**Who and why**
- The buyer is a household appliance brand that sells through discount chains and reopens our price every year.
- It wants an entry-level robot vacuum cleaner for small flats with hard floors and a few low rugs.

**Price and volume**
- 100,000 a year.
- €40 ex works, without dock and adapter.

**Size and mass**
- Body and bumper at most 310 mm across, to pass between chair legs.
- At most 90 mm high, to pass under sofas.
- At most 1.8 kg empty.

**Cleaning**
- Runs 1.5 hours on a charge, on a 12 V system with a mean draw of 13.5 W.
- Travels at 0.25 m/s or more.
- Holds 0.2 kg of dust, in at least 0.2 litres.
- Reaches dirt at least 5 mm beyond its own outline, ahead and at the sides.

**Floors and knocks**
- Crosses sills 8 mm high.
- Stops at stairs.
- Notices furniture at a push of 5 N or less.
- Survives a wall at full speed (90 N), a 30 N thumb on the start button and a jammed drive wheel (0.5 N m).

**Must work with**
- The buyer's present dock: 19 V on two sprung pins, 59 mm apart, that press up from below, and two guiding infrared beams at 38 kHz.
- Full again within 6 hours.

**Safety and care**
- With the dust container out, the child's finger probe of IEC 61032 must not reach the fan.
- The owner empties it without tools, and changes the batteries with a screwdriver.

**Our shop**
- We assemble small appliances and have our own toolroom, plastics presses and board line. Regular suppliers offer die casting, pressed and turned metal, wire forms, springs, blow moulding, rubber, foam, textiles, painting, printing, harnesses, motors and batteries.

The designer's answer:

**What the floor and the sofa ask for**

I plan for 1.5 kg empty and 1.7 kg with a full bin. Three cases size the robot: an 8 mm sill, a wall at full speed, and 1.5 hours at 13.5 W. The last needs 20 Wh. The 90 mm height rules out a scanning turret: even 15 mm on an 81 mm body gives 96 mm, and it would strain the price. So the robot finds its way by bumping, with infrared eyes to slow it first.

**Suction slot or powered roller**

A brush roller lifts more from carpet. It needs another motor, and at 5 W more the batteries chosen below last 21.6 / 18.5 = 1.2 hours. For hard floors I choose a plain slot, 74 by 12 mm, and two side brushes. Each brush turns at (80, ±79) with bristles to radius 68, so it sweeps from 11 mm off the centreline out to 147 mm. The price is weak cleaning on rugs; whether it will do for a few low ones is still to be asked of the buyer.

**Batteries ahead of the bin**

Two nickel-metal hydride packs of five AA cells give 12 V × 1.8 Ah = 21.6 Wh. Lithium cells would save mass, but need a protection circuit and more costly handling; the mass limit leaves room for the cheaper cells.

The packs weigh 284 g. In front of the bin they help to put the centre of mass an estimated 17 mm ahead of the axle. In the tail, 130 mm further back, they would shift it by 0.284 × 130 / 1.5 = 25 mm. The fan, at some 80 g, would give back only 7 mm in exchange, leaving nothing to hold the caster down. So the order from the nose is caster, packs, bin, fan.

**Getting over the sill**

The caster's roller runs 90 mm ahead of the axle and carries about 2.9 N with a full bin. Its radius is 13 mm, so an 8 mm step needs a push of 2.9 × 12 / 5 = 7.0 N.

Each wheel has a 370 motor of 2.5 mN m and three spur stages: 40/12 × 50/12 × 56/12 = 64.8. At 73% efficiency that gives 0.118 N m, or 3.75 N at the 31.5 mm tyre: 7.5 N for both. A worm drive would be shorter, but at 45% the pair gives 4.6 N, so every such step would overload the motors. Speed is 5,600 / 64.8 = 86 rpm, or 0.28 m/s.

The wheels then climb. At 6.9 N each they need 6.9 × 0.021 = 0.145 N m, within the 0.5 N m that the current limit allows, but grip of about 0.9. Hence the soft lugged tyres.

A jammed wheel puts 0.5 / 0.016 = 31 N on the last mesh. With 6 mm of face and module 0.8, that is about 23 MPa in the acetal pinion. The 6 mm steel axle runs in sintered bushes at both ends of the case.

**Wheels that drop, a body that keeps its height**

Each gear case is itself the suspension arm, pivoted 50 mm behind the axle. A long spring pulls 5.2 N at 48.5 mm above the pivot, which gives 5.0 N at the tyre and about 5.5 N with the wheel's weight. The empty robot puts 6.0 N on each wheel, so the arms rest on their upper stops and the slot keeps its height. Over a hole the wheel follows by about 11 mm, and a microswitch reports that the robot was lifted. A short, stiff spring would lose its force over that drop; this one keeps 3.5 N.

**Air from slot to tail**

Air rises through a 42 by 10 mm throat, past a film flap into the bin, through mesh, foam and pleated paper, and back along a spout to the fan's eye. The 8 W fan turns a 50 mm impeller at 14,000 rpm. I estimate 3.2 litres a second, or 7.6 m/s in the throat. A guard with 3.8 mm gaps covers the eye.

The air leaves through 88 holes of 2 mm. Their 276 mm² is less than the throat's area, and the air passes them at 11.6 m/s. Small holes look tidy and cost pressure.

**The bumper and its 4 mm**

The front half slides back on four slotted tabs. Two springs of about 0.18 N/mm, squeezed 4 mm when fitted, hold it forward. The switches trip after 2.4 mm, at 2.3 N from the springs and up to 1 N from the switches. Looser front slots let it yaw, so a hit on one side trips one switch.

At full speed, with a full bin, the robot carries 0.07 J. The springs take little of it; a rubber strip, 6.6 mm thick at the nose, and the stops take the rest. In a straight hit the two front posts share 90 N. Each has 20 mm² of ABS, so shear is 2.2 MPa.

**Eyes for stairs and dock**

Three infrared pairs look down. The front one sits 34 mm ahead of the caster's roller, which leaves 0.12 s at full speed. None looks down behind, so the robot may back up only over ground that it has just crossed. Six pairs look ahead through a dark window, beside two receivers for the dock. Two brass plates under the belly, 59 mm apart, meet its pins.

**Tools that 100,000 a year pay for**

Shells, cases and chassis are injection-moulded ABS with walls mostly of 1.5 to 2 mm. Screw bosses, bearing seats and spring posts come out of the same shot, which thermoformed shells can't offer. Sliding gears are acetal or nylon, and the impeller is glass-filled nylon. Brush shafts and the caster's stem are cold-headed; only axle and worm are turned. Gaskets are die-cut foam, and the contacts are stamped. Motors, packs, switches, bushes, pins and screws are bought.

**Wires across moving arms**

The main board lies flat at the front with sockets round its edges. Wheel leads cross the pocket roofs through slots that span the arm's swing. Plugs that would do harm if swapped differ in series. A loop in the battery bay lets each pack come out before it is unplugged.

**Putting it together, taking it apart**

Wheel modules, brush drives, fan, caster, bumper and bin are built aside. Nozzle, caster and wheel modules enter the chassis from below; brush drives, fan and boards go in from above. The packs and their hatch follow, then the top shell, the bumper and its retainer, and last the brushes, bin and lid. The owner lifts off a magnetic lid and takes out the bin. Brushes and caster pull off for cleaning.

**Check against the brief**

- Across: met, 274 mm; 294 mm over the bristles.
- Height: met, 81 mm.
- Mass: met, 1.5 kg nominal; piece estimates add up to nearly 1.6 kg.
- Run time: met by calculation with new cells, 21.6 / 13.5 = 1.6 hours. A loss of 6% of their capacity uses up the margin; cells of 2,000 mAh would give 1.8 hours.
- Speed: met, 0.28 m/s.
- Dust: about 0.23 litres below the filter, but only some 0.12 of it below the inlet flap; filling past the flap, with 0.2 kg, is to be tested. If the buried flap sticks, the bin must grow.
- Reach: met, 8 mm past the nose and 10 mm at the sides.
- Sill: the lowest rigid parts, the contacts, clear 9.0 mm; the brushes' soft arms hang to 4.6 mm and must bend. Climbing is to be tested; grip is the doubt. Without 0.9 the tyre must be softer or the wheel larger.
- Stairs: to be tested.
- Push of 5 N: 3.3 N calculated straight ahead. Toward the sides the push needed rises, without yaw to 3.3 / cos 49° = 5 N at 49° from the nose. Further round, unless yaw makes up for it, softer springs or added switches are needed; glancing hits and friction are to be tested.
- Wall hit: the posts have ample strength, 2.2 MPa against some 20 in shear for ABS; the 90 N peak is to be tested.
- Thumb: to be tested. The 30 N goes through the start switch into the main board, because the shell's stop lies 0.4 mm beyond the switch's travel. Either the switch must be rated for it, or the stop must take the load first.
- Jammed wheel: met by calculation at the teeth, 23 MPa against acetal's yield of some 60; to be tested as a unit.
- Dock: contact spacing and 19 V input met; homing to be tested.
- Charging: met, 1.8 Ah at 0.45 A takes about 4.5 hours with losses.
- Finger probe: the 3.8 mm gaps are made for it; to be tested.
- Emptying and batteries: met, no tools for the bin and two screws for the hatch.
- Price: not costed; parts and assembly must be summed against the €40 before tools are ordered. Bump navigation, the plain slot and AA cells serve it.

Two more points stay open. The front lip hangs 4 mm above the floor, so larger crumbs must fold it; if they are pushed along instead, it needs notches. And suspension springs 10% too strong would lift the empty robot off its stops, so their drawing must hold a closer tolerance or a lower force.

design.py (build123d, millimetres) builds the pieces and their assembly, and ends with product, the parts list, where each made piece names the folder of its shop programs. Its other words: bodies: what moves as one, the first standing still; joins: how the copies of a body hold; joints: a tree, each at 0 in the pose drawn; flexible: thin and springy; stops: copies that meet at the end of a range; couples: gears, screws, belts and cables; followers: pushed along until they touch; rolls: how it runs on the floor; springs: their two ends; cables: drawn only; order: each copy with the way it comes from, and how far; show: about six seconds of the product at work; along: threaded on before the wire is fixed; bends: pressed aside as the other moves; limbs: a latch, tab or flap that bends as part of its piece; yearly: how many are made in a year; spec: the ratings, loads, sizes and flows of such a product; drives: what moves each axis; tools: tool points with their payload. Part 1 of 4:

FILE: design.py
"""Round suction-only robot vacuum cleaner: two sprung drive wheels, a caster, two side brushes, a fan and a bumper.

x points forward, y to the robot's left, z up; the origin lies on the floor under the centre of the body.
"""
import functools
import math

from build123d import *


# ---------------------------------------------------------------- sizes
SIDES = (1, -1)  # left, right
WALL, THIN = 2, 1.6
DRAFT, RIB_DRAFT, SHUT_DRAFT = 1, 0.6, 3.5  # walls, ribs, and edges along which the halves of a mould shut on each other
CORNER_R, THIN_R, ROOT_R = WALL / 2, THIN / 2, 0.5  # inside corners of walls, thin walls and ribs
GATE_POCKET, GATE_SINK = 1.8, 0.6  # in a gear's thrust face, to sink the vestige of its gate
GATE_GAP = 0.6  # beside an edge gate, for its vestige
OUTPUT_GATE, IDLER_GATE, BRUSH_GATE = 4, 2.3, 2.9  # from the gear's axis
BUSH_PRESS, PRESS, FINE_PRESS = 0.08, 0.04, 0.03  # interference in plastic of bushes, pins and the thinnest pins; each is knurled, or shut in at both ends
GRIP = 4  # the length of a wide seat that goes without draft
PILOT, CLEAR, BOSS = 2.3, 3.2, 6  # for thread-forming screws 2.9
SMALL_PILOT, SMALL_CLEAR, SMALL_BOSS = 1.75, 2.4, 4.6  # for thread-forming screws 2.2
BOARD_T = 1.6

# top shell
BODY_R, BODY_TOP_R = 134, 131.2  # lower face of the rear shell, at its rim and carried on to z = 80
BARREL_X, BARREL = 6.3, ((142.3, 14), (140.4, 36), (133.4, 61), (124.6, 80))  # upper face: its axis lies forward, so the crease climbs
BARREL_SWELL = {90: 0.2, 105: 0.8, 120: 0.1, 135: -0.7, 150: -0.5, 165: -0.2}  # by the angle from the nose: it bends the crease into a wave
TAIL_RIM_Z, SIDE_RIM_Z, TAIL_TOP_Z, SIDE_TOP_Z = 20, 17, 77.5, 79.3
GROOVE_REAR, GROOVE_FRONT, GROOVE_CHAMFER = -2.3, 4, (1.6, 2.4)
DRUM_R = 125.5  # wall in the groove and behind the bumper
DRUM_BLEND_Z, DRUM_BLEND_R = 62, 45  # it curves in toward the deck, which leaves the bumper's cover room to yaw
DRUM_END_X = 14
DECK_Z, TRIM_Z = 75.5, 77.7
NOSE_ARC_X, RING_R, RING_W = -16, 122.7, 6  # the accent ring is two arcs, about BARREL_X and NOSE_ARC_X
VENT_D, VENT_PITCH = 2, 4.2
VENT_ROWS = ((57, 31), (52.5, 30), (48, 27))  # height, holes
LID_EDGE_X, SEAM = 44, 0.3
CUP_H, GATE_STUB = 2.1, 3.6  # under the lid: its magnets' cups, and the stub that it is filled through
MAGNET_D, MAGNET_H, MAGNET_AT = 8, 3, (-25, 69)
FINGER_AT, FINGER_W, FINGER_L, FINGER_DEPTH, FINGER_NOTCH_Y = (21, 97.5), 22, 23, 8, 91  # wells that reach under the lid
RING_PEGS = [(-85, 77), (-85, -77), (70, 83), (70, -83)]
PANEL_PEGS = [(58, 70), (58, -70)]
BUTTON_X, BUTTON_D, BUTTON_FLANGE, BUTTON_STROKE, BUTTON_EYE = 72, 14, 1.2, 0.3, 6.4
BUTTON_PLAY = 0.4  # the button rests on its switch, with this much room beyond each end of its stroke
SHELL_SCREWS = [(x, s * y) for x, y in ((-98, 43), (23, 68), (82, 50)) for s in SIDES]
SHELL_BOSS_Z = 60

# bumper
BUMPER_R, BUMPER_IN_R, STROKE = 133.3, 130.3, 4
BUMPER_Z, SEAM_Z, BEVEL_Z, BUMPER_TOP_Z = 19, 61, 64.5, 81.2
BEVEL_TOP_X, BEVEL_TOP_R, LIP_R = -12, 125, 118.5
CREST_X, CREST_R, CREST_Z = -10.6, 125.9, 78.5  # a low upright rim tops the bevel, and runs out at the sides
WINDOW_Z0, WINDOW_Z1, WINDOW_X0, WINDOW_X1 = 27.7, 58.3, 10.6, 17.4
WINDOW_R, WINDOW_T, WINDOW_LAP, WINDOW_BEVEL = 133.9, 1.5, 3, (1.2, 0.5)
STRIP_Z0, STRIP_Z1, STRIP_R, STRIP_X, STRIP_END_X = 16, 27, 137, 3, 5.4
STRIP_ROUND, STRIP_END = (1, 1.8), 2.3  # lower and upper edge; its ends are bevelled
TAB_W, POST_D = 14, 6
TAB_SLOTS = ((STROKE, 1.6), (STROKE + 1.2, 0.3))  # travel and side play at the front and rear posts: the bumper can yaw
RETAINER_Z, RETAINER_R0, RETAINER_R1, RETAINER_ANGLE = 16.7, 112.5, 127, 66
BUMP_SWITCH_AT, STRIKER_AT = (102, 41), (111.4, 52)  # the striker rests at the lever and lays it flat, 1.6 past the switching point
BUMP_SPRING_X, BUMP_SPRING_Y, BUMP_SPRING_Z = 95, 58, 27
BUMP_SPRING = dict(wire=0.4, outer=6, coils=8, fitted=18, free=22)

# chassis
BELLY_Z, FLOOR_Z, LEDGE_Z, SEAT_Z = 9.5, 12.5, 21.3, 23.5
FLOOR_R, BEVEL_TOP_Z, STEP_X, SKIRT_END_X = 117, 19.5, 29, -14
RAMP_W, RAMP_ANGLE = 5.2, 25  # the belly rides up a sill on a bevel round its nose and flanks
FRONT_WALL_Z, BIN_WELL_Z = 52, 58
BAY_X0, BAY_X1, BAY_Y, BAY_Z, LEAD_WAY_Z = 36.2, 66, 53.3, 56.4, 46.4  # battery bay
HATCH_SCREW, HATCH_T, EAR_RISE = (52, 61), 1.8, 4.3
CONTACT_AT, CONTACT_L, CONTACT_W, CONTACT_T, CONTACT_LEG, CONTACT_LEG_W = (89, 29.5), 14, 11, 0.5, 8, 5
CONTACT_KINK, CONTACT_FOLD = 2.1, 40  # height and angle at which its legs are clinched
MAIN_SWITCH_X, MAIN_SWITCH_Z = -55, 17.5
SENSOR_R, SENSOR_Z, SENSOR_ANGLES, EYE_PITCH = 118.5, 45, (14, 38, 62), 12  # obstacle sensors
POST_ANGLES = (SENSOR_ANGLES[0], SENSOR_ANGLES[2])  # the retainer's screws share these bosses
CLIFFS = [((117, 0), 0), ((39.5, 105), 180), ((39.5, -105), 0)]  # place and turn
CLIFF_Z, CLIFF_SCREW_Y, CLIFF_EYE_Y = 30.5, 11, 3.9
DOME_D, DOME_Z, DOME_WEDGE = 6.4, 22.5, 17  # the wedge turns each eye 10 degrees inward, so that the two meet on the floor
BEACON_AT, BEACON_Z, BEACON_PEG, BEACON_EYE = (117, -12.5), 40, (119, 17.5), (117.2, 3.8)  # the board that finds the dock: its screw, its peg, its left receiver
MAIN_Z, MAIN_X0, MAIN_X1, MAIN_Y, MAIN_CORNER = 61, 39, 101, 88, (67, 44)  # main board
MAIN_SCREWS = [(x, s * y) for x, y in (HATCH_SCREW, (75, 24)) for s in SIDES]
POWER_Z, POWER_X0, POWER_X1, POWER_Y, POWER_SCREW_Y = 41.5, 80.5, 103, 35, 12.5  # power board

# drive wheels; heights in a wheel module are measured outward from the motor's face
AXLE_X, WHEEL_R, RIM_R, RECESS_R = -7, 31.5, 25.5, 20.7
WHEEL_Z0, WHEEL_W, LUGS, LUG_H, SPOKES = 21, 16, 22, 1.2, 6
MODULE_Y, TRAIN_TILT = 77, 8
STAGES = ((0.8, 40, 12), (0.6, 50, 12), (0.5, 56, 12))  # module, wheel, pinion, from the axle to the motor
LAYERS = ((11.2, 17.2), (6.3, 10.8), (2.4, 5.9))  # faces of the three wheels
SHIFT = 0.3  # profile shift of the pinions
CENTRES = [-sum(m * (a + b) / 2 for m, a, b in STAGES[:k]) for k in range(4)]  # axle, two idlers, motor
CASE_Z, GEAR_PIN, GEAR_PIN_L, GEAR_PIN_Z = 17.6, 2, 16, (3.7, -1)
AXLE_D, JOURNAL_D, AXLE_FLAT, AXLE_Z0, AXLE_SHOULDER, AXLE_Z1 = 6, 4, 2.1, -2.3, 4.15, 32.4
AXLE_PLAY, HUB_Z0, AXLE_TAP, AXLE_DRILL, AXLE_CENTRE = 0.04, 24.8, 8, 10, 3
BUSH_D, BUSH_L, BIG_BUSH_D, BIG_BUSH_L = 8, 4, 10, 6  # sintered bushes for shafts of 4 and 6
TOP_BUSH_D, TOP_BUSH_BORE = 6, 3  # and for 3
CLIP_GROOVE, CLIP_W, AXLE_GROOVE_Z = 3.2, 0.65, -0.8  # for E-clip DIN 6799 3.2
MOTOR_D, MOTOR_L, MOTOR_HOLES = 24.4, 30.8, 17  # 370 motor
MOTOR_TURN = 12  # its socket leans back, clear of the nearest case screw
PIVOT, PIVOT_D, PIVOT_L, DROP = (-57, 20), 4, 26, 12  # suspension: x and z, pin, degrees
PIVOT_Y, LUG_D, PIVOT_EYE = MODULE_Y - 3.3, 8, 8.6
POCKET_X0, POCKET_Y0, POCKET_Y1, POCKET_Z = -77, 73, 101.3, 56
MOTOR_POCKET_X, MOTOR_POCKET_Y, ARCH_R, ARCH_Y0, ARCH_Y1 = -44.5, 38.2, 33.5, 96, 116
COVER_SCREWS = ((-84.5, 66), (-37, 65.5))
EAR_W, ARM_SPRING_Z = 7, 68.5
ARM_SPRING = dict(wire=0.5, outer=5, coils=42, fitted=60, free=34)  # its long hooks bear 5.4 further apart than it is drawn: 5.2 N, and 3.5 N at full drop
GUSSET_L, GUSSET_TOE, GUSSET_GAP = 10, 1.5, 0.5  # it braces the chassis's hook, and ends just under the spring
LIFT_SWITCH_AT = (-39, 88.6)  # beside the spring; at full drop the ear lays its lever flat, 1.5 past the switching point
LEAD_SLOT, WIRE_FORK_AT = (-71, -49), (-22, 76.3)  # the slot spans the swing of the motor's lead

# side brushes
BRUSH_AT, BRUSH_ANGLE = (80, 79), 44
HUB_R, HUB_BOTTOM, HUB_TOP, ARMS = 11, 9.3, 15.5, 3
ARM_ROOT, ARM_END, ARM_W, ARM_T = (10, 12.8), (27, 6.3), 5.2, 3.4  # middle line: radius and height
TUFT_R, TUFT_W, TUFT_T, TUFT_SPREAD, TUFT_ROOT = 68, 3.4, 1.7, 8, 20
DRIVE_TURN = 19
BRUSH_M, BRUSH_WHEEL, BRUSH_PINION, WORM_WHEEL, WORM_D, WORM_L = 0.5, 32, 14, 24, 6, 10.5
WORM_LEAD, WORM_GAP, WORM_BORE = math.pi * BRUSH_M, 0.4, 2  # one start; width of the groove's floor; for the motor's shaft
IDLER_X, WORM_Y = -BRUSH_M * (BRUSH_WHEEL + BRUSH_PINION) / 2, (BRUSH_M * WORM_WHEEL + WORM_D) / 2
WORM_Z, BRUSH_MOTOR_X, BRUSH_WALL = 32.7, -20, 1.5
WORM_X = BRUSH_MOTOR_X + 2.5
MOTOR_CORNER_R = 0.4  # in the motor's chamber; it clears the can's edge
BRUSH_NECK, UPPER_BUSH_Z = BUSH_D + 3.2, WORM_Z + 2.3
BRUSH_EARS = ((-11.5, 18.5), (-6, -14.2), (-24.5, -6.7))
LID_SCREWS, LID_BOSS_H, SPIGOT_D = ((-40, -5.3), (-1.6, 13.2)), 3, 3.9  # they close the drive as a unit, and their spigots locate its lid
SHAFT_D, SHAFT_HEX, SHAFT_Z0, SHAFT_HEAD, SHAFT_Z1 = JOURNAL_D - 0.05, 5, 10.9, 3.4, 39.5
KNURL_D, TIP_D, KNURL_Z = 3.7, TOP_BUSH_BORE - 0.05, (25, 33.2)  # the shaft steps down, so that its knurl passes the lower bush; the gear seats on the upper step
HUB_LIP = 5.1  # it stretches over the corners of the shaft's head
FELT_T = 1.5  # squeezed to 1.2

# caster
CASTER_X, TRAIL, ROLLER_R, ROLLER_W = 89, 6, 13, 11.6
WELL_R, WELL_Z, SOCKET_Z, TOWER_D, CROWN_Z = 20, 38.7, 48.7, 10.4, 26.7
STEM_D, STEM_HEAD, STEM_HEAD_H, STEM_TOP, ROLLER_PIN = 5, 7.5, 1, 57.9, 3
NECK_D, STEM_NECK, CLAW_W, CLAW_T, THRUST_T = 4.2, (54.6, 56.4), 3.6, 1, 1  # two claws hold the stem by its neck; some 12 N pull the caster out for cleaning

# air path, all
SLOT_X, SLOT_L, SLOT_W = 13, 74, 12
THROAT_L, THROAT_W, SEAL_W, NOZZLE_SCREW = 42, 10, 3, (0, 64.5)  # 3.2 litres a second rise through it at 7.6 m/s
SCRAPER_T, SCRAPER_Z, FRONT_LIP_Z = 1, 0.5, 4
FOAM, FOAM_SET = 3, 2.1  # gaskets, free and fitted: soft fine-celled polyurethane, 4 kPa at this squeeze
BIN_X0, BIN_X1, BIN_Y, BIN_Z, TRAY_Z, RIM_Z = -37, 31, 56, 19, 61.4, 72.4
TRAY_STEP, SPOUT_R, RISER_Z, FLAP_T, FLAP_PEG = 2, 19, 42, 0.05, (24, 13)
LID_FOAM, LID_FOAM_SET, WELL_Y = 2, 1.4, 44.5
LATCH_W, LATCH_T, LATCH_BARB, LATCH_TAB, CATCH_Z = 14, 1.3, 0.6, 8, 62.4
KNUCKLE_D, KNUCKLE_W, KNUCKLE_Y, HINGE_PIN, LID_SWING = 5.2, 6, 35, 2, 275  # the lid folds right back against the bin
FILTER_L, FILTER_W, FILTER_T, PREFILTER_T, MESH_T, FRAME_T, GRID_Z = 66, 56, 7, 3, 0.2, 1.4, 57.8
FAN_X, IMPELLER_R, EYE_R, BLADES = -80, 25, 13, 9
GUARD_BARS, GUARD_PITCH, GUARD_T, GUARD_H = 5, 5, 1.2, 3.7  # gaps of 3.8 keep out the child's finger of IEC 61032
PLENUM_R, PLENUM_T, PLENUM_Z, PLENUM_ANGLE = 127, 1.2, 70, 32  # the wall that leads the fan's air to the vents; its axis is the barrel's
FAN_TOP = TRAY_Z - FOAM_SET - THIN
FAN_FLOOR = FAN_TOP - 11.6
OUTLET_Y, MOUTH_R = (16, IMPELLER_R + 7.6), PLENUM_R + 0.6
FAN_EARS, FAN_MOTOR_HOLES = ((32, 24), (-30.5, -21.5)), 16
MOUNT_D, MOUNT_BORE, MOUNT_T, MOUNT_SET = 12, 5.9, 1.5, 1.25  # rubber washers under and over each ear, free and fitted
MOUNT_Z = (FAN_TOP - THIN - MOUNT_SET, FAN_TOP + THIN + MOUNT_SET)  # shoulder and tip of the spigot that they sit on

CELL_D, PACK_L = 14.6, 51.5  # AA cells in their sleeve
PACK_PLUG = (18.2, 5, 41.7)  # its plug: x, half length and height in the pack


# ---------------------------------------------------------------- forms used throughout
def polar(r, angle):
    return r * math.cos(math.radians(angle)), r * math.sin(math.radians(angle))


def swung(point, angle, about=(0, 0)):
    """A point in a plane, turned anticlockwise."""
    c, s = polar(1, angle)
    x, y = point[0] - about[0], point[1] - about[1]
    return about[0] + c * x - s * y, about[1] + s * x + c * y


def paired(point):
    return [(point[0], s * point[1]) for s in SIDES]


def plan(points, r=0):
    """A polygon with rounded corners."""
    area = sum(a[0] * b[1] - a[1] * b[0] for a, b in zip(points, [*points[1:], points[0]]))
    with BuildSketch() as outline:
        Polygon(*(points if area > 0 else points[::-1]), align=None)
        if r:
            fillet(outline.vertices(), r)
    return outline.sketch


def oblong(x0, x1, y0, y1, r=0):
    return plan([(x0, y0), (x1, y0), (x1, y1), (x0, y1)], r)


def disc(at, d):
    with BuildSketch() as outline:
        with Locations(at):
            Circle(d / 2)
    return outline.sketch


def grown(sketch, by):
    with BuildSketch() as outline:
        offset(sketch.faces()[0], by, kind=Kind.INTERSECTION)
    return outline.sketch


def prism(sketch, z0, z1, draft=DRAFT):
    """The sketch at height z0, drawn to z1; it narrows on the way by the draft."""
    solid = Solid.extrude(sketch.faces()[0].moved(Location((0, 0, z0))), (0, 0, z1 - z0))
    if not draft:
        return solid
    sides = [f for f in solid.faces() if abs(f.normal_at().Z) < 0.5]
    return solid.draft(sides, Plane((0, 0, z0), z_dir=(0, 0, z1 - z0)), draft)


def block(x0, x1, y0, y1, z0, z1, r=0, draft=DRAFT):
    return prism(oblong(x0, x1, y0, y1, r), z0, z1, draft)


def post(at, d, z0, z1, draft=RIB_DRAFT):
    """A boss or core pin of diameter d at z0, narrowing toward z1."""
    base, high = Plane((*at, z0), z_dir=(0, 0, z1 - z0)), abs(z1 - z0)
    if not draft:
        return Solid.make_cylinder(d / 2, high, base)
    return Solid.make_cone(d / 2, d / 2 - high * math.tan(math.radians(draft)), high, base)


def hole(at, d, z0, z1):
    return post(at, d, z0, z1, 0)


def seat(at, d, z0, z1, lead=0.3, drawn=0):
    """A straight bore from its mouth at z0 to z1, with a lead-in; its first stretch may be drawn, so that the core lets go."""
    way, mouth = math.copysign(1, z1 - z0), leaning(d / 2, drawn, 0)
    entry = [(mouth, z0 + way * lead), (d / 2, z0 + way * drawn)] if drawn else [(d / 2, z0 + way * lead)]
    return turned([(0, z0), (mouth + lead, z0), *entry, (d / 2, z1), (0, z1)], at)


def pilot(at, d, z0, z1):
    """The drawn hole for a thread-forming screw; it measures d in the middle of the screw's grip."""
    way, r = math.copysign(0.3, z1 - z0), lambda depth: leaning(d / 2, 1.5 * d, depth)
    return turned([(0, z0), (r(0) + 0.3, z0), (r(0.3), z0 + way), (r(abs(z1 - z0)), z1), (0, z1)], at)


def turned(profile, at=(0, 0)):
    """A profile of (radius, height) revolved about an upright axis."""
    return Solid.revolve(Plane.XZ * plan(profile).faces()[0], 360, Axis.Z).moved(Location((*at, 0)))


def across(sketch, y0, y1):
    """A side view, drawn as (x, z), extruded from y0 to y1."""
    return Solid.extrude(Plane.XZ.offset(-y0) * sketch.faces()[0], (0, y1 - y0, 0))


def peg_along(start, way, d, length):
    return Solid.make_cylinder(d / 2, length, Plane(start, z_dir=way))


def both(*solids):
    """Features of the left side, and their twins on the right."""
    return [*solids, *(s.mirror(Plane.XZ) for s in solids)]


def handed(part, side):
    if side > 0:
        return part
    with BuildPart() as twin:
        add(part.mirror(Plane.XZ))
    return twin.part


def leaning(r, z0, z, draft=RIB_DRAFT):
    """The radius at z of a drafted wall that has the radius r at z0."""
    return r - (z - z0) * math.tan(math.radians(draft))


def feet(part, z, way=1):
    """The inside corners at height z, where walls rise from a floor; with way -1, where they hang from a roof."""
    rims = {e for f in part.faces().filter_by(Plane.XY) if abs(f.center().Z - z) < 0.01 and f.normal_at().Z * way > 0 for e in f.edges()}
    return ShapeList(e for f in part.faces() for e in f.edges() if e in rims and (f.center(CenterOf.MASS).Z - z) * way > 0.01)


def notches(part, length):
    """The sharp inside corners between walls that are longer than this."""
    normals = {}
    for face in part.faces().filter_by(lambda f: f.area > 2 * length):
        for edge in face.edges().filter_by(lambda e: e.length > length):
            normals.setdefault(edge, []).append(face.normal_at(edge @ 0.5))
    return ShapeList(e for e, n in normals.items() if len(n) == 2 and n[0].get_angle(n[1]) > 35 and part.is_inside(e @ 0.5 + (n[0] - n[1]) * 0.1))


def eased(solid, z, r):
    """The solid with a radius round its end at height z."""
    return solid.fillet(r, solid.edges().filter_by(lambda e: all(abs((e @ t).Z - z) < 0.01 for t in (0, 0.5, 1))))


def cove(wall, z, r, way=1):
    """The foot of a wall with the radius round it, where it stands on a floor at height z; with way -1, where it hangs from a roof."""
    floor, foot = (block(-150, 150, -150, 150, z, z + way * high, draft=0) for high in (-1, r + 0.5))
    standing = (wall & foot).fuse(floor).solid()
    return standing.fillet(r, feet(standing, z, way)).cut(floor)


def teeth(m, count, shift=0.0, gap_on_x=False):
    """Involute gear outline, 20 degrees, with 0.16 module of backlash in a pair."""
    pitch, pressure = m * count / 2, math.radians(20)
    base, root, tip = pitch * math.cos(pressure), pitch - (1.25 - shift) * m, pitch + (1 + shift) * m
    involute = lambda a: math.tan(a) - a
    thick = (math.pi / 2 + 2 * shift * math.tan(pressure) - 0.08) / count
    half = lambda r: math.degrees(thick + involute(pressure) - involute(math.acos(min(base / r, 1))))
    start = max(base, root) if base > root + 0.1 else root
    flank, step, edges = (start, (start + tip) / 2, tip), 360 / count, []
    for k in range(count):
        a = (k + 0.5 * gap_on_x) * step
        up, down = [polar(r, a - half(r)) for r in flank], [polar(r, a + half(r)) for r in flank[::-1]]
        foot, heel, next_foot = polar(root, a - half(start)), polar(root, a + half(start)), polar(root, a + step - half(start))
        edges += [Edge.make_three_point_arc(*up), Edge.make_line(up[2], down[0]), Edge.make_three_point_arc(*down), Edge.make_line(heel, next_foot)]
        if start > root:
            edges += [Edge.make_line(foot, up[0]), Edge.make_line(down[2], heel)]
    return Face(Wire(edges))


def dished(r0, r1, z0, z1):
    """The ring-shaped pocket that cores a wheel between hub and rim, from its face z0 down to the web at z1."""
    slope = abs(z1 - z0) * 0.06
    return turned([(r0, z0), (r1, z0), (r1 - slope, z1), (r0 + slope, z1)])


def gate_pocket(x, face, way):
    """Sunk into a face that looks up (way 1) or down (-1)."""
    return post((x, 0), GATE_POCKET, face, face - way * GATE_SINK, 10)


def d_bore(z0, z1):
    """The bore that fits the axle's two flats: drawn from its mouth at z0, and straight for the last stretch before z1."""
    with BuildSketch() as outline:
        Circle(AXLE_D / 2)
        Rectangle(2 * AXLE_FLAT + AXLE_PLAY, 2 * AXLE_D, mode=Mode.INTERSECT)
    return [prism(outline.sketch, z1 - GRIP, z1, 0), prism(outline.sketch, z1 - GRIP, z0, -RIB_DRAFT)]


# ---------------------------------------------------------------- top shell and trim
FRONT_STEP = [(leaning(DRUM_END_X - 0.8, SEAT_Z, z, -SHUT_DRAFT), z) for z in (SEAT_Z, FRONT_WALL_Z + 0.2)]  # where the shell's wall steps up over the chassis's


def lens(r):
    """Outline of the accent ring and of what lies inside it."""
    with BuildSketch() as outline:
        add(disc((BARREL_X, 0), 2 * r))
        add(disc((NOSE_ARC_X, 0), 2 * r), mode=Mode.INTERSECT)
    return outline.sketch


@functools.cache
def rear_form(inset):
    """The rear shell's two faces, which meet in the crease."""
    rings = []
    for (r, z), lean, swell in zip(BARREL, (1, 1.02, 1.06, 1.13), (1, 1, 1, 0)):
        points = [Vector(*polar(r - inset * lean + swell * BARREL_SWELL.get(min(a, 360 - a), 0), a), z) + (BARREL_X, 0, 0) for a in range(0, 360, 15)]
        rings.append(Wire([Edge.make_spline(points, periodic=True, parameters=list(range(len(points) + 1)))]))
    return turned([(0, 15), (BODY_R + 0.1 - inset, 15), (BODY_TOP_R - inset, 79.9), (0, 79.9)]) & Solid.make_loft(rings)


def drum_form(inset, z0):
    """The wall behind groove and bumper, with a shoulder that clears the bumper's bevel."""
    top, shoulder = DECK_Z - inset, RING_R + 0.4 - inset * 0.41
    foot, knee = ((leaning(DRUM_R - inset, SEAT_Z, z), z) for z in (z0, DRUM_BLEND_Z))
    with BuildPart() as drum:
        with BuildSketch(Plane.XZ):
            with BuildLine():
                blend = JernArc(knee, polar(1, 90 + RIB_DRAFT), DRUM_BLEND_R - inset, 25)
                Polyline(blend @ 1, (0, (blend @ 1).Y), (0, z0), foot, knee)
            make_face()
        revolve(axis=Axis.Z)
        add(turned([(0, 0), (shoulder + top, 0), (shoulder, top), (0, top)], (NOSE_ARC_X, 0)), mode=Mode.INTERSECT)
    return drum.part


@functools.cache
def shell_room():
    """The hollow of the top shell."""
    end = GROOVE_REAR - WALL
    with BuildPart() as room:
        add(rear_form(WALL + 0.1))
        add(across(plan([(-140, 10), (20, 10), (20, SEAT_Z), (end, SEAT_Z), (end - 0.6, DECK_Z - WALL), (-140, DECK_Z - WALL)]), -140, 140), mode=Mode.INTERSECT)
        add(drum_form(WALL, 16) & block(-30, 140, -140, 140, 0, 90, draft=0))
    return room.part


def bin_opening():
    with BuildSketch() as outline:
        add(tray_plan(TRAY_STEP + WALL + 0.8))
        add(LATCH * oblong(-6, LATCH_TAB + 0.8, -LATCH_W / 2 - 4.5, LATCH_W / 2 + 4.5, 1))
        add([oblong(BIN_X1, HINGE_X + HINGE_R + 0.8, s * (KNUCKLE_Y - KNUCKLE_W - 1), s * (KNUCKLE_Y + KNUCKLE_W + 1), 1) for s in SIDES])
    return outline.sketch


def finger_plan(by=0):
    (x, y), u, v = FINGER_AT, FINGER_W / 2 + by, FINGER_L / 2 + by
    return oblong(x - u, x + u, y - v, y + v, 6 + by)


def vent_places():
    """(y, z) of the tail vents."""
    return [(BODY_R * math.sin((k - (count - 1) / 2) * VENT_PITCH / BODY_R) * 0.98, z) for z, count in VENT_ROWS for k in range(count)]


def make_top_shell():
    under = DECK_Z - WALL
    side_view = plan([(-136, TAIL_RIM_Z), (GROOVE_REAR, SIDE_RIM_Z), (GROOVE_REAR - 0.7, SIDE_TOP_Z), (-136, TAIL_TOP_Z)])
    with BuildPart() as shell:
        add(rear_form(0))
        add(across(side_view, -140, 140), mode=Mode.INTERSECT)
        end = shell.faces().filter_by(GeomType.PLANE).sort_by(Axis.X)[-1]
        chamfer([e for e in end.edges() if e.geom_type != GeomType.LINE], *GROOVE_CHAMFER, reference=end)
        add(post((BARREL_X, 0), 2 * RING_R + 1, DECK_Z + 6, DECK_Z, 2), mode=Mode.SUBTRACT)  # rebate for ring and lid
        add(drum_form(0, SEAT_Z) & block(-8, 140, -140, 140, 0, 90, draft=0))
        add(shell_room(), mode=Mode.SUBTRACT)
        # ahead of the groove the chassis has the wall
        add(across(plan([*FRONT_STEP, (140, FRONT_STEP[1][1]), (140, SEAT_Z)]), -140, 140), mode=Mode.SUBTRACT)
        # screw bosses, magnet cups, finger wells and the button's guide
        add([post(at, BOSS + 0.3, under, SHELL_BOSS_Z) for at in SHELL_SCREWS])
        add([pilot(at, PILOT, SHELL_BOSS_Z, under) for at in SHELL_SCREWS], mode=Mode.SUBTRACT)
        add([post(at, MAGNET_D + 7, under, DECK_Z - 4, 3) for at in paired(MAGNET_AT)])
        add([post(at, MAGNET_D + 3.6, under, DECK_Z - 7, 2) for at in paired(MAGNET_AT)])
        add([post(at, MAGNET_D + 3.8, DECK_Z, DECK_Z - 2.3, 5) for at in paired(MAGNET_AT)], mode=Mode.SUBTRACT)
        add([hole(at, MAGNET_D + 0.1, DECK_Z, DECK_Z - 2.3 - MAGNET_H) for at in paired(MAGNET_AT)], mode=Mode.SUBTRACT)
        well = DECK_Z - FINGER_DEPTH
        add(both(eased(prism(finger_plan(THIN), under, well - THIN, 8), well - THIN, THIN_R + THIN)))
        add(both(eased(prism(finger_plan(), DECK_Z, well, 8), well, THIN_R)), mode=Mode.SUBTRACT)
        guide = DECK_Z - BUTTON_FLANGE - BUTTON_STROKE - 2 * BUTTON_PLAY
        add([post((BUTTON_X, 0), BUTTON_D + 8, under, guide - THIN, 5), post((BUTTON_X, 0), 6.2, under, guide - 4, 2)])
        add([hole((BUTTON_X, 0), BUTTON_D + 4, DECK_Z, guide), post((BUTTON_X, 0), 3, guide, guide - 4)], mode=Mode.SUBTRACT)
        add([hole(at, 3, guide, guide - THIN) for at in paired((BUTTON_X, BUTTON_EYE))], mode=Mode.SUBTRACT)  # for the lamp and the receiver
        fillet(feet(shell.part, under, -1).filter_by(lambda e: e.length > BOSS + 2), CORNER_R)
        shoulder = shell.edges().filter_by(GeomType.BSPLINE).filter_by(lambda e: e.center().X > 0 and shell_room().distance_to(e @ 0.5) < 0.01)
        fillet(shoulder, ROOT_R)
        fillet(shell.edges().filter_by(GeomType.HYPERBOLA).filter_by(lambda e: abs(e.center().X - GROOVE_REAR + WALL) < 1 and abs(e.center().Y) > DRUM_R + 2), CORNER_R)  # behind the groove
        add([hole(at, 2.7, under, DECK_Z) for at in RING_PEGS + PANEL_PEGS], mode=Mode.SUBTRACT)
        add(prism(bin_opening(), under, DECK_Z, 0), mode=Mode.SUBTRACT)
        add([peg_along((-140, y, z), (1, 0, 0), VENT_D, 34) for y, z in vent_places()], mode=Mode.SUBTRACT)
    return shell.part


def make_accent_ring():
    with BuildPart() as ring:
        add(prism(lens(RING_R), DECK_Z, TRIM_Z, 2))
        add(prism(lens(RING_R - RING_W), TRIM_Z, DECK_Z, 2), mode=Mode.SUBTRACT)
        add([post(at, 2.5, DECK_Z, DECK_Z - WALL, 3) for at in RING_PEGS])
    return ring.part


def make_top_panel():
    """The fixed front part of the top."""
    with BuildPart() as panel:
        with BuildSketch() as outline:
            add(lens(RING_R - RING_W - SEAM))
            add(oblong(LID_EDGE_X + SEAM, 140, -140, 140), mode=Mode.INTERSECT)
        add(prism(outline.sketch, DECK_Z, TRIM_Z, 2))
        add([post(at, 2.5, DECK_Z, DECK_Z - WALL, 3) for at in PANEL_PEGS])
        add(hole((BUTTON_X, 0), BUTTON_D + 0.5, DECK_Z, TRIM_Z), mode=Mode.SUBTRACT)
    return panel.part


def make_top_lid():
    """Lifts off the bin."""
    with BuildPart() as lid:
        with BuildSketch() as outline:
            add(lens(RING_R - RING_W - SEAM))
            add(oblong(-140, LID_EDGE_X, -140, 140), mode=Mode.INTERSECT)
            add([oblong(FINGER_AT[0] - FINGER_W / 2, FINGER_AT[0] + FINGER_W / 2, s * FINGER_NOTCH_Y, s * 140, 9) for s in SIDES], mode=Mode.SUBTRACT)
        add(prism(outline.sketch, DECK_Z, TRIM_Z, 2))
        add([post(at, MAGNET_D + 3.2, DECK_Z, DECK_Z - CUP_H, 5) for at in paired(MAGNET_AT)])
        add([hole(at, MAGNET_D + 0.1, DECK_Z - CUP_H, DECK_Z - CUP_H + MAGNET_H) for at in paired(MAGNET_AT)], mode=Mode.SUBTRACT)
        add(both(block(BIN_X0 + 4, BIN_X1 - 4, BIN_Y - 0.6, BIN_Y + 0.6, DECK_Z, BIN_LID_TOP, draft=0)))  # ribs that hold the bin down
        add(post((TRAY_X, WELL_Y), GATE_STUB, DECK_Z, DECK_Z - CUP_H, 15))  # its gate's vestige hangs free in a finger well of the bin's lid
    return lid.part


def make_button():
    """Start button and light guide."""
    with BuildPart() as button:
        r, flange = BUTTON_D / 2, DECK_Z - BUTTON_PLAY - BUTTON_FLANGE
        add(turned([(0, TRIM_Z + 0.3), (r - 0.5, TRIM_Z + 0.3), (r, TRIM_Z - 0.2), (r + 0.05, flange + BUTTON_FLANGE), (r + 1.6, flange + BUTTON_FLANGE), (r + 1.6, flange),
                    (r - 1.4, flange), (r - 1.5, TRIM_Z - 1.4), (1.3, TRIM_Z - 1.4), (1.2, TACT_TOP), (0, TACT_TOP)]))
    return button.part


# ---------------------------------------------------------------- bumper
def bumper_face(z):
    return leaning(BUMPER_R, BUMPER_Z, z)


def window_form(play, lap=0, depth=WINDOW_T):
    """The window's outline with edges that open outward; with play it is the rebate, with a lap the opening."""
    z0, z1, lean = WINDOW_Z0 - play + lap, WINDOW_Z1 + play - lap, 0.05
    r0, r1 = (leaning(WINDOW_R, WINDOW_Z0, z) for z in (z0, z1))
    band = turned([(r0, z0), (r1, z1), (r1 - depth, z1 - depth * lean), (r0 - depth, z0 + depth * lean)])
    x0, x1 = WINDOW_X0 - play + 3 * lap, WINDOW_X1 - play + 3 * lap
    return band & across(plan([(x0, z0 - 0.1), (150, z0 - 0.1), (150, z1 + 0.1), (x1, z1 + 0.1)], 2.5), -140, 140)


def make_bumper_frame():
    inner = lambda z: leaning(BUMPER_IN_R, BUMPER_Z, z, -RIB_DRAFT)
    lip, tab_top = inner(SEAM_Z) + 0.95, BUMPER_Z + WALL
    with BuildPart() as frame:
        add(turned([(BUMPER_IN_R, BUMPER_Z), (BUMPER_R, BUMPER_Z), (bumper_face(SEAM_Z), SEAM_Z - 0.3), (bumper_face(SEAM_Z) - 0.3, SEAM_Z),
                    (lip, SEAM_Z), (lip - 0.03, SEAM_Z + 1.5), (inner(SEAM_Z + 1.5), SEAM_Z + 1.5)]))
        add(across(plan([(GROOVE_FRONT, BUMPER_Z), (140, BUMPER_Z), (140, 70), (GROOVE_FRONT + 0.55, 70)]), -140, 140), mode=Mode.INTERSECT)
        add(window_form(0.1), mode=Mode.SUBTRACT)
        add(window_form(0.1, WINDOW_LAP, 5), mode=Mode.SUBTRACT)
        inside = hole((0, 0), 2 * BUMPER_IN_R + 2, BUMPER_Z, SEAM_Z)
        # slotted tabs that guide and stop it
        for (x, y), (travel, play) in zip((polar(SENSOR_R, a) for a in POST_ANGLES), TAB_SLOTS):
            r = POST_D / 2
            add(both(block(x - r - 2.5, 140, y - TAB_W / 2, y + TAB_W / 2, BUMPER_Z, tab_top, 4) & inside))
            add(both(block(x - r, x + r + travel, y - r - play, y + r + play, BUMPER_Z, tab_top, 2, 0)), mode=Mode.SUBTRACT)
        # strikers for the switches, and tongues that carry the springs
        z0, z1, end = BUMP_SPRING_Z - 1, BUMP_SPRING_Z + 1, BUMP_SPRING_X + BUMP_SPRING["fitted"]
        x, y = STRIKER_AT
        add(both(block(x, 140, y - 2.4, y + 2.4, z0, z1, 0.5, 0) & inside))
        add(both(block(end, 140, BUMP_SPRING_Y - 4, BUMP_SPRING_Y + 4, z0, z1, draft=0) & inside))
        add(both(block(end - 11, end + 2, BUMP_SPRING_Y - 2.1, BUMP_SPRING_Y + 2.1, z0, z1, 1.5, 0)))
    return frame.part


def bevel_form(inset):
    """The cover's bevel: a cone that leans back, flat at the nose and steep at the sides."""
    low, r = BEVEL_Z - inset * 0.4, bumper_face(BEVEL_Z) + 0.1 - inset
    rings = [Wire.make_circle(r, Plane((0, 0, low))), Wire.make_circle(BEVEL_TOP_R - inset * 1.1, Plane((BEVEL_TOP_X - inset * 0.65, 0, BUMPER_TOP_Z)))]
    return Solid.make_loft([w.rotate(Axis(w.center(CenterOf.BOUNDING_BOX), (0, 0, 1)), 180) for w in rings], ruled=True), r, low


@functools.cache
def cover_room():
    """The hollow of the bumper's cover."""
    cone, r, low = bevel_form(WALL + 0.1)
    lip = leaning(BUMPER_IN_R, BUMPER_Z, SEAM_Z, -RIB_DRAFT) + 1.05
    with BuildPart() as room:
        add(cone & block(-150, 150, -150, 150, 0, TRIM_Z + 0.6, draft=0))
        add(turned([(0, SEAM_Z), (lip, SEAM_Z), (lip - 0.03, SEAM_Z + 1.6), (r + 0.02, SEAM_Z + 1.6), (r, low), (0, low)]).rotate(Axis.Z, 180))
    return room.part


def make_bumper_cover():
    cone, r, low = bevel_form(0)
    with BuildSketch() as side_view:
        with BuildLine():
            Polyline((60, BUMPER_TOP_Z - 0.1), (140, BUMPER_TOP_Z - 0.1), (140, SEAM_Z), (GROOVE_FRONT, SEAM_Z), (GROOVE_FRONT + 1.2, SIDE_TOP_Z))
            TangentArc((60, BUMPER_TOP_Z - 0.1), (GROOVE_FRONT + 1.2, SIDE_TOP_Z), tangent=(-1, 0))
        make_face()
    with BuildPart() as cover:
        add([cone, turned([(0, SEAM_Z), (r + 0.05, SEAM_Z), (r, low), (0, low)]).rotate(Axis.Z, 180)])
        add(post((-CREST_X, 0), 2 * CREST_R, CREST_Z, BUMPER_TOP_Z + 1, 5).rotate(Axis.Z, 180))
        add(across(side_view.sketch, -140, 140), mode=Mode.INTERSECT)
        add(cover_room(), mode=Mode.SUBTRACT)
        add(post((NOSE_ARC_X, 0), 2 * LIP_R + 2, BUMPER_TOP_Z + 1, TRIM_Z - 1, 10), mode=Mode.SUBTRACT)
        knee = bevel_form(WALL + 0.1)[2]
        fillet(feet(cover.part, TRIM_Z + 0.6, -1).filter_by(GeomType.BSPLINE) + cover.edges().filter_by_position(Axis.Z, knee - 0.01, knee + 0.01).filter_by(GeomType.CIRCLE), CORNER_R)
    return cover.part


def make_window():
    with BuildPart() as window:
        add(window_form(0))
        face = window.faces().sort_by(SortBy.AREA)[-1]
        chamfer(face.edges(), *WINDOW_BEVEL, reference=face)
    return window.part


def make_buffer_strip():
    """A crescent, thickest at the nose."""
    x, y = STRIP_END_X, STRIP_R - STRIP_END
    with BuildSketch() as side_view:
        add(plan([(x, STRIP_Z0 - 1), (150, STRIP_Z0 - 1), (150, STRIP_Z1 + 0.2), (x + 0.2, STRIP_Z1 + 0.2)]))
        fillet(side_view.vertices().group_by(Axis.Y)[-1].sort_by(Axis.X)[0], STRIP_END)
    with BuildPart() as strip:
        add(turned([(0, STRIP_Z0), (STRIP_R, STRIP_Z0), (STRIP_R - 0.2, STRIP_Z1), (0, STRIP_Z1)]).rotate(Axis.Z, 180).moved(Location((STRIP_X, 0, 0))))
        for k, r in zip((0, -1), STRIP_ROUND):
            fillet(strip.edges().filter_by(GeomType.CIRCLE).sort_by(Axis.Z)[k], r)
        add(across(side_view.sketch, -150, 150), mode=Mode.INTERSECT)
        add(both(prism(plan([(x - 1, y - 1), (x + 4, y + 4), (x - 1, y + 4)]), STRIP_Z0 - 1, STRIP_Z1 + 1, -DRAFT)), mode=Mode.SUBTRACT)
        add(turned([(0, 10), (bumper_face(10), 10), (bumper_face(30), 30), (0, 30)]).rotate(Axis.Z, 180), mode=Mode.SUBTRACT)
    return strip.part


def make_bumper_retainer():
    """Closes the guides of the bumper's tabs from below."""
    posts = [at for a in POST_ANGLES for at in paired(polar(SENSOR_R, a))]
    with BuildPart() as retainer:
        with BuildSketch(Plane.XY.offset(RETAINER_Z)):
            Circle(RETAINER_R1)
            Circle(RETAINER_R0, mode=Mode.SUBTRACT)
            Polygon((0, 0), polar(200, -RETAINER_ANGLE), (200, 0), polar(200, RETAINER_ANGLE), align=None, mode=Mode.INTERSECT)
            with Locations(*paired(BRUSH_AT)):
                Circle(6.5, mode=Mode.SUBTRACT)
            with Locations((CLIFFS[0][0][0] - 4, 0)):
                RectangleRounded(17, 15, 2, mode=Mode.SUBTRACT)
        extrude(amount=WALL)
        add([post(at, POST_D, RETAINER_Z + WALL, LEDGE_Z) for at in posts])
        add([post(at, CLEAR, RETAINER_Z, LEDGE_Z, -RIB_DRAFT) for at in posts], mode=Mode.SUBTRACT)
    return retainer.part


# ---------------------------------------------------------------- chassis
def brush_point(point, side=1):
    """A point of the left or right brush drive, in the robot's plan."""
    x, y = swung(point, DRIVE_TURN)
    return BRUSH_AT[0] + x, side * (BRUSH_AT[1] + y)


def cliff_point(cliff, point):
    (x, y), turn = cliff
    u, v = swung(point, turn)
    return x + u, y + v


def floor_plan(by=0):
    x, y = STEP_X + by, BIN_Y + 4.5 + by
    return plan([(-140, -140), (x, -140), (x, -y), (BAY_X0 - 0.7 + by, -y), (BAY_X0 - 0.7 + by, y), (x, y), (x, 140), (-140, 140)])


def belly_plan(by=0, x0=BAY_X1 + 0.2):
    half = [(x0, 42), (101, 42), (106, 21.5), (111.5, 8.5)]
    outline = plan([*half, *((x, -y) for x, y in half[::-1])])
    return grown(outline, by) if by else outline


def sole(by=0):
    """What lies above the belly's flat and its bevel, or by more."""
    return prism(belly_plan(-RAMP_W - by / 5, 0), BELLY_Z + by, SEAT_Z, RAMP_ANGLE - 90)


def pocket_plan(by=0, r=0):
    """Mouth of the left wheel module's pocket."""
    x0, x1, x2, x3 = POCKET_X0 - by, POCKET_X0 + 5 - by, MOTOR_POCKET_X + by, AXLE_X + 21 + by
    y0, y1, y2, y3 = MOTOR_POCKET_Y - by, POCKET_Y0 - by, MODULE_Y + 2 + by, POCKET_Y1 + by
    return plan([(x0, y0), (x2, y0), (x2, y1), (x3, y1), (x3, y3), (x1 + 3, y3), (x1, y3 - 3), (x1, y2 + 5), (x0, y2)], r)


def wheel_arch(by=0):
    r = ARCH_R + by
    with BuildSketch() as side_view:
        with BuildLine():
            ends = [(AXLE_X + s * polar(r, DRAFT)[0], WHEEL_R + polar(r, DRAFT)[1]) for s in SIDES]
            ThreePointArc(ends[0], (AXLE_X, WHEEL_R + r), ends[1])
            Polyline(ends[1], (ends[1][0] - 0.4, 10), (ends[0][0] + 0.4, 10), ends[0])
        make_face()
    return across(side_view.sketch, 80, 130) & block(-60, 60, ARCH_Y0 - by, ARCH_Y1 + by, 10, 70)


def blunted(solid, z, r):
    """A pocket's core, open at height z, with a radius on all its other edges."""
    corners = [e for e in solid.edges() if sum(e in f.edges() for f in solid.faces()) == 2]
    return solid.fillet(r, [e for e in corners if abs(e.center().Z - z) > 0.01])


def cover_ear_plan(k, d):
    """The tongue that leads from the pocket to one of the wheel cover's screws."""
    x, y = COVER_SCREWS[k]
    toward = 1 if x < POCKET_X0 else -1
    with BuildSketch() as outline:
        add([disc((x, y), d), oblong(x, x + toward * 9.5, y - d / 2, y + d / 2)])
    return outline.sketch


def bay(by, z0, z1):
    return block(BAY_X0 - by, BAY_X1 + by, -BAY_Y - by, BAY_Y + by, z0, z1, 1.5 + by)


def bay_room():
    return blunted(block(BAY_X0, BAY_X1, -BAY_Y, BAY_Y, BELLY_Z, BAY_Z), BELLY_Z, CORNER_R)


def caster_well(by=0):
    """Its roof is a cone, which carries the stem's tower."""
    return turned([(0, BELLY_Z + by / 2), (WELL_R + by, BELLY_Z + by / 2), (WELL_R - 0.2 + by, 18 + by / 5), (WELL_R - 5 + 0.85 * by, 31 + 0.55 * by),
                   (5.6 + 0.35 * by, WELL_Z + by), (0, WELL_Z + by)], (CASTER_X, 0))


def stem_socket():
    """The bore of the caster's tower, on up to the barbs of its claws."""
    r, (z0, z1) = STEM_D / 2 + 0.03, STEM_NECK
    mouth = leaning(r, SOCKET_Z - GRIP, WELL_Z)
    return turned([(0, WELL_Z), (mouth + 0.3, WELL_Z), (mouth, WELL_Z + 0.3), (r, SOCKET_Z - GRIP), (r, SOCKET_Z), (r - 0.05, z0), (NECK_D / 2 + 0.08, z1 - 0.8), (0, z1 - 0.8)], (CASTER_X, 0))


def claw_taper():
    return block(CASTER_X - CLAW_W / 2, CASTER_X + CLAW_W / 2, -9, 9, SOCKET_Z, STEM_NECK[1] + 1, draft=SHUT_DRAFT)


def stem_claws():
    r, z = STEM_D / 2, STEM_NECK[1]
    crown = turned([(0, SOCKET_Z), (r + CLAW_T + 0.12, SOCKET_Z), (r + CLAW_T + 0.02, z), (r + 0.1, z), (NECK_D / 2 + 0.08, z - 0.35), (NECK_D / 2 + 0.08, z - 0.8), (0, z - 0.8)], (CASTER_X, 0))
    return crown & claw_taper()


def ear_x(z, drop=0, edge=0):
    """Where an edge of the suspension's ear stands at height z."""
    return PIVOT[0] + (z - PIVOT[1]) * math.tan(math.radians(drop)) + edge * EAR_W / 2 / math.cos(math.radians(drop))


ARM_SPRING_X = ear_x(ARM_SPRING_Z, 0, 1)
HOOK_X = ARM_SPRING_X + ARM_SPRING["fitted"]
SPRING_Y = MODULE_Y + WALL / 2
ROOF_Z = POCKET_Z + WALL


def spring_hook():
    """The post that the suspension's spring pulls on, with its gusset."""
    toe, top = HOOK_X - GUSSET_L, ARM_SPRING_Z - ARM_SPRING["outer"] / 2 - GUSSET_GAP
    side_view = plan([(toe, ROOF_Z), (HOOK_X + 1, ROOF_Z), (HOOK_X + 1, top), (HOOK_X, top), (toe, ROOF_Z + GUSSET_TOE)])
    gusset = block(toe, HOOK_X + 2, SPRING_Y - THIN / 2, SPRING_Y + THIN / 2, ROOF_Z, ARM_SPRING_Z, draft=RIB_DRAFT) & across(side_view, SPRING_Y - THIN, SPRING_Y + THIN)
    hook = block(HOOK_X, HOOK_X + 5.2, SPRING_Y - 1.3, SPRING_Y + 1.3, ROOF_Z, ARM_SPRING_Z + 3, draft=RIB_DRAFT) + gusset
    return hook + cove(hook, ROOF_Z, ROOT_R)


def hook_window():
    return block(HOOK_X + 2.8, HOOK_X + 6.6, SPRING_Y - 2.4, SPRING_Y + 2.4, POCKET_Z - CORNER_R, ARM_SPRING_Z + 1, draft=SHUT_DRAFT)


def lead_way():
    """The notch in the bay's roof and front wall for the batteries' leads."""
    return block(BAY_X1 - 10, BAY_X1 + 4, -15, 15, BAY_Z + WALL, LEAD_WAY_Z, draft=SHUT_DRAFT)

def dome_plan(by=0):
    """Its flat side faces the other eye, and keys it."""
    r = DOME_D / 2 + by
    with BuildSketch() as outline:
        add([disc((0, 0), 2 * r), oblong(-r, r, -r, 0)])
    return outline.sketch


CLIFF_EYES = [Location((*cliff_point(c, (0, s * CLIFF_EYE_Y)), 0), (0, 0, c[1] + 90 - 90 * s)) for c in CLIFFS for s in SIDES]


def plenum_wall(z0):
    r, flare = PLENUM_R, (PLENUM_Z - z0) * math.tan(math.radians(RIB_DRAFT))
    return turned([(r - PLENUM_T - flare, z0), (r + flare, z0), (r, PLENUM_Z), (r - PLENUM_T, PLENUM_Z)], (BARREL_X, 0))


def plenum():
    """With the top shell it closes a room behind the vents; the fan's outlet lies in its notch."""
    def sector(by):
        ends = [polar(170, 180 + s * PLENUM_ANGLE) for s in SIDES]
        return grown(plan([(BARREL_X, 0), *((BARREL_X + x, y) for x, y in ends)]), by)

    beyond = prism(sector(0), PLENUM_Z, FLOOR_Z, -RIB_DRAFT)
    ends = beyond.cut(prism(sector(-PLENUM_T), PLENUM_Z, FLOOR_Z, RIB_DRAFT), hole((BARREL_X, 0), 2 * PLENUM_R - 1, FLOOR_Z, PLENUM_Z)) & rear_form(WALL + 0.35)
    notch = block(-140, -100, OUTLET_Y[0] - THIN - 0.2, OUTLET_Y[1] + THIN + 0.2, FAN_FLOOR - THIN - 0.4, PLENUM_Z, draft=-RIB_DRAFT)
    return (plenum_wall(FLOOR_Z) & beyond).cut(notch).fuse(*ends.solids())
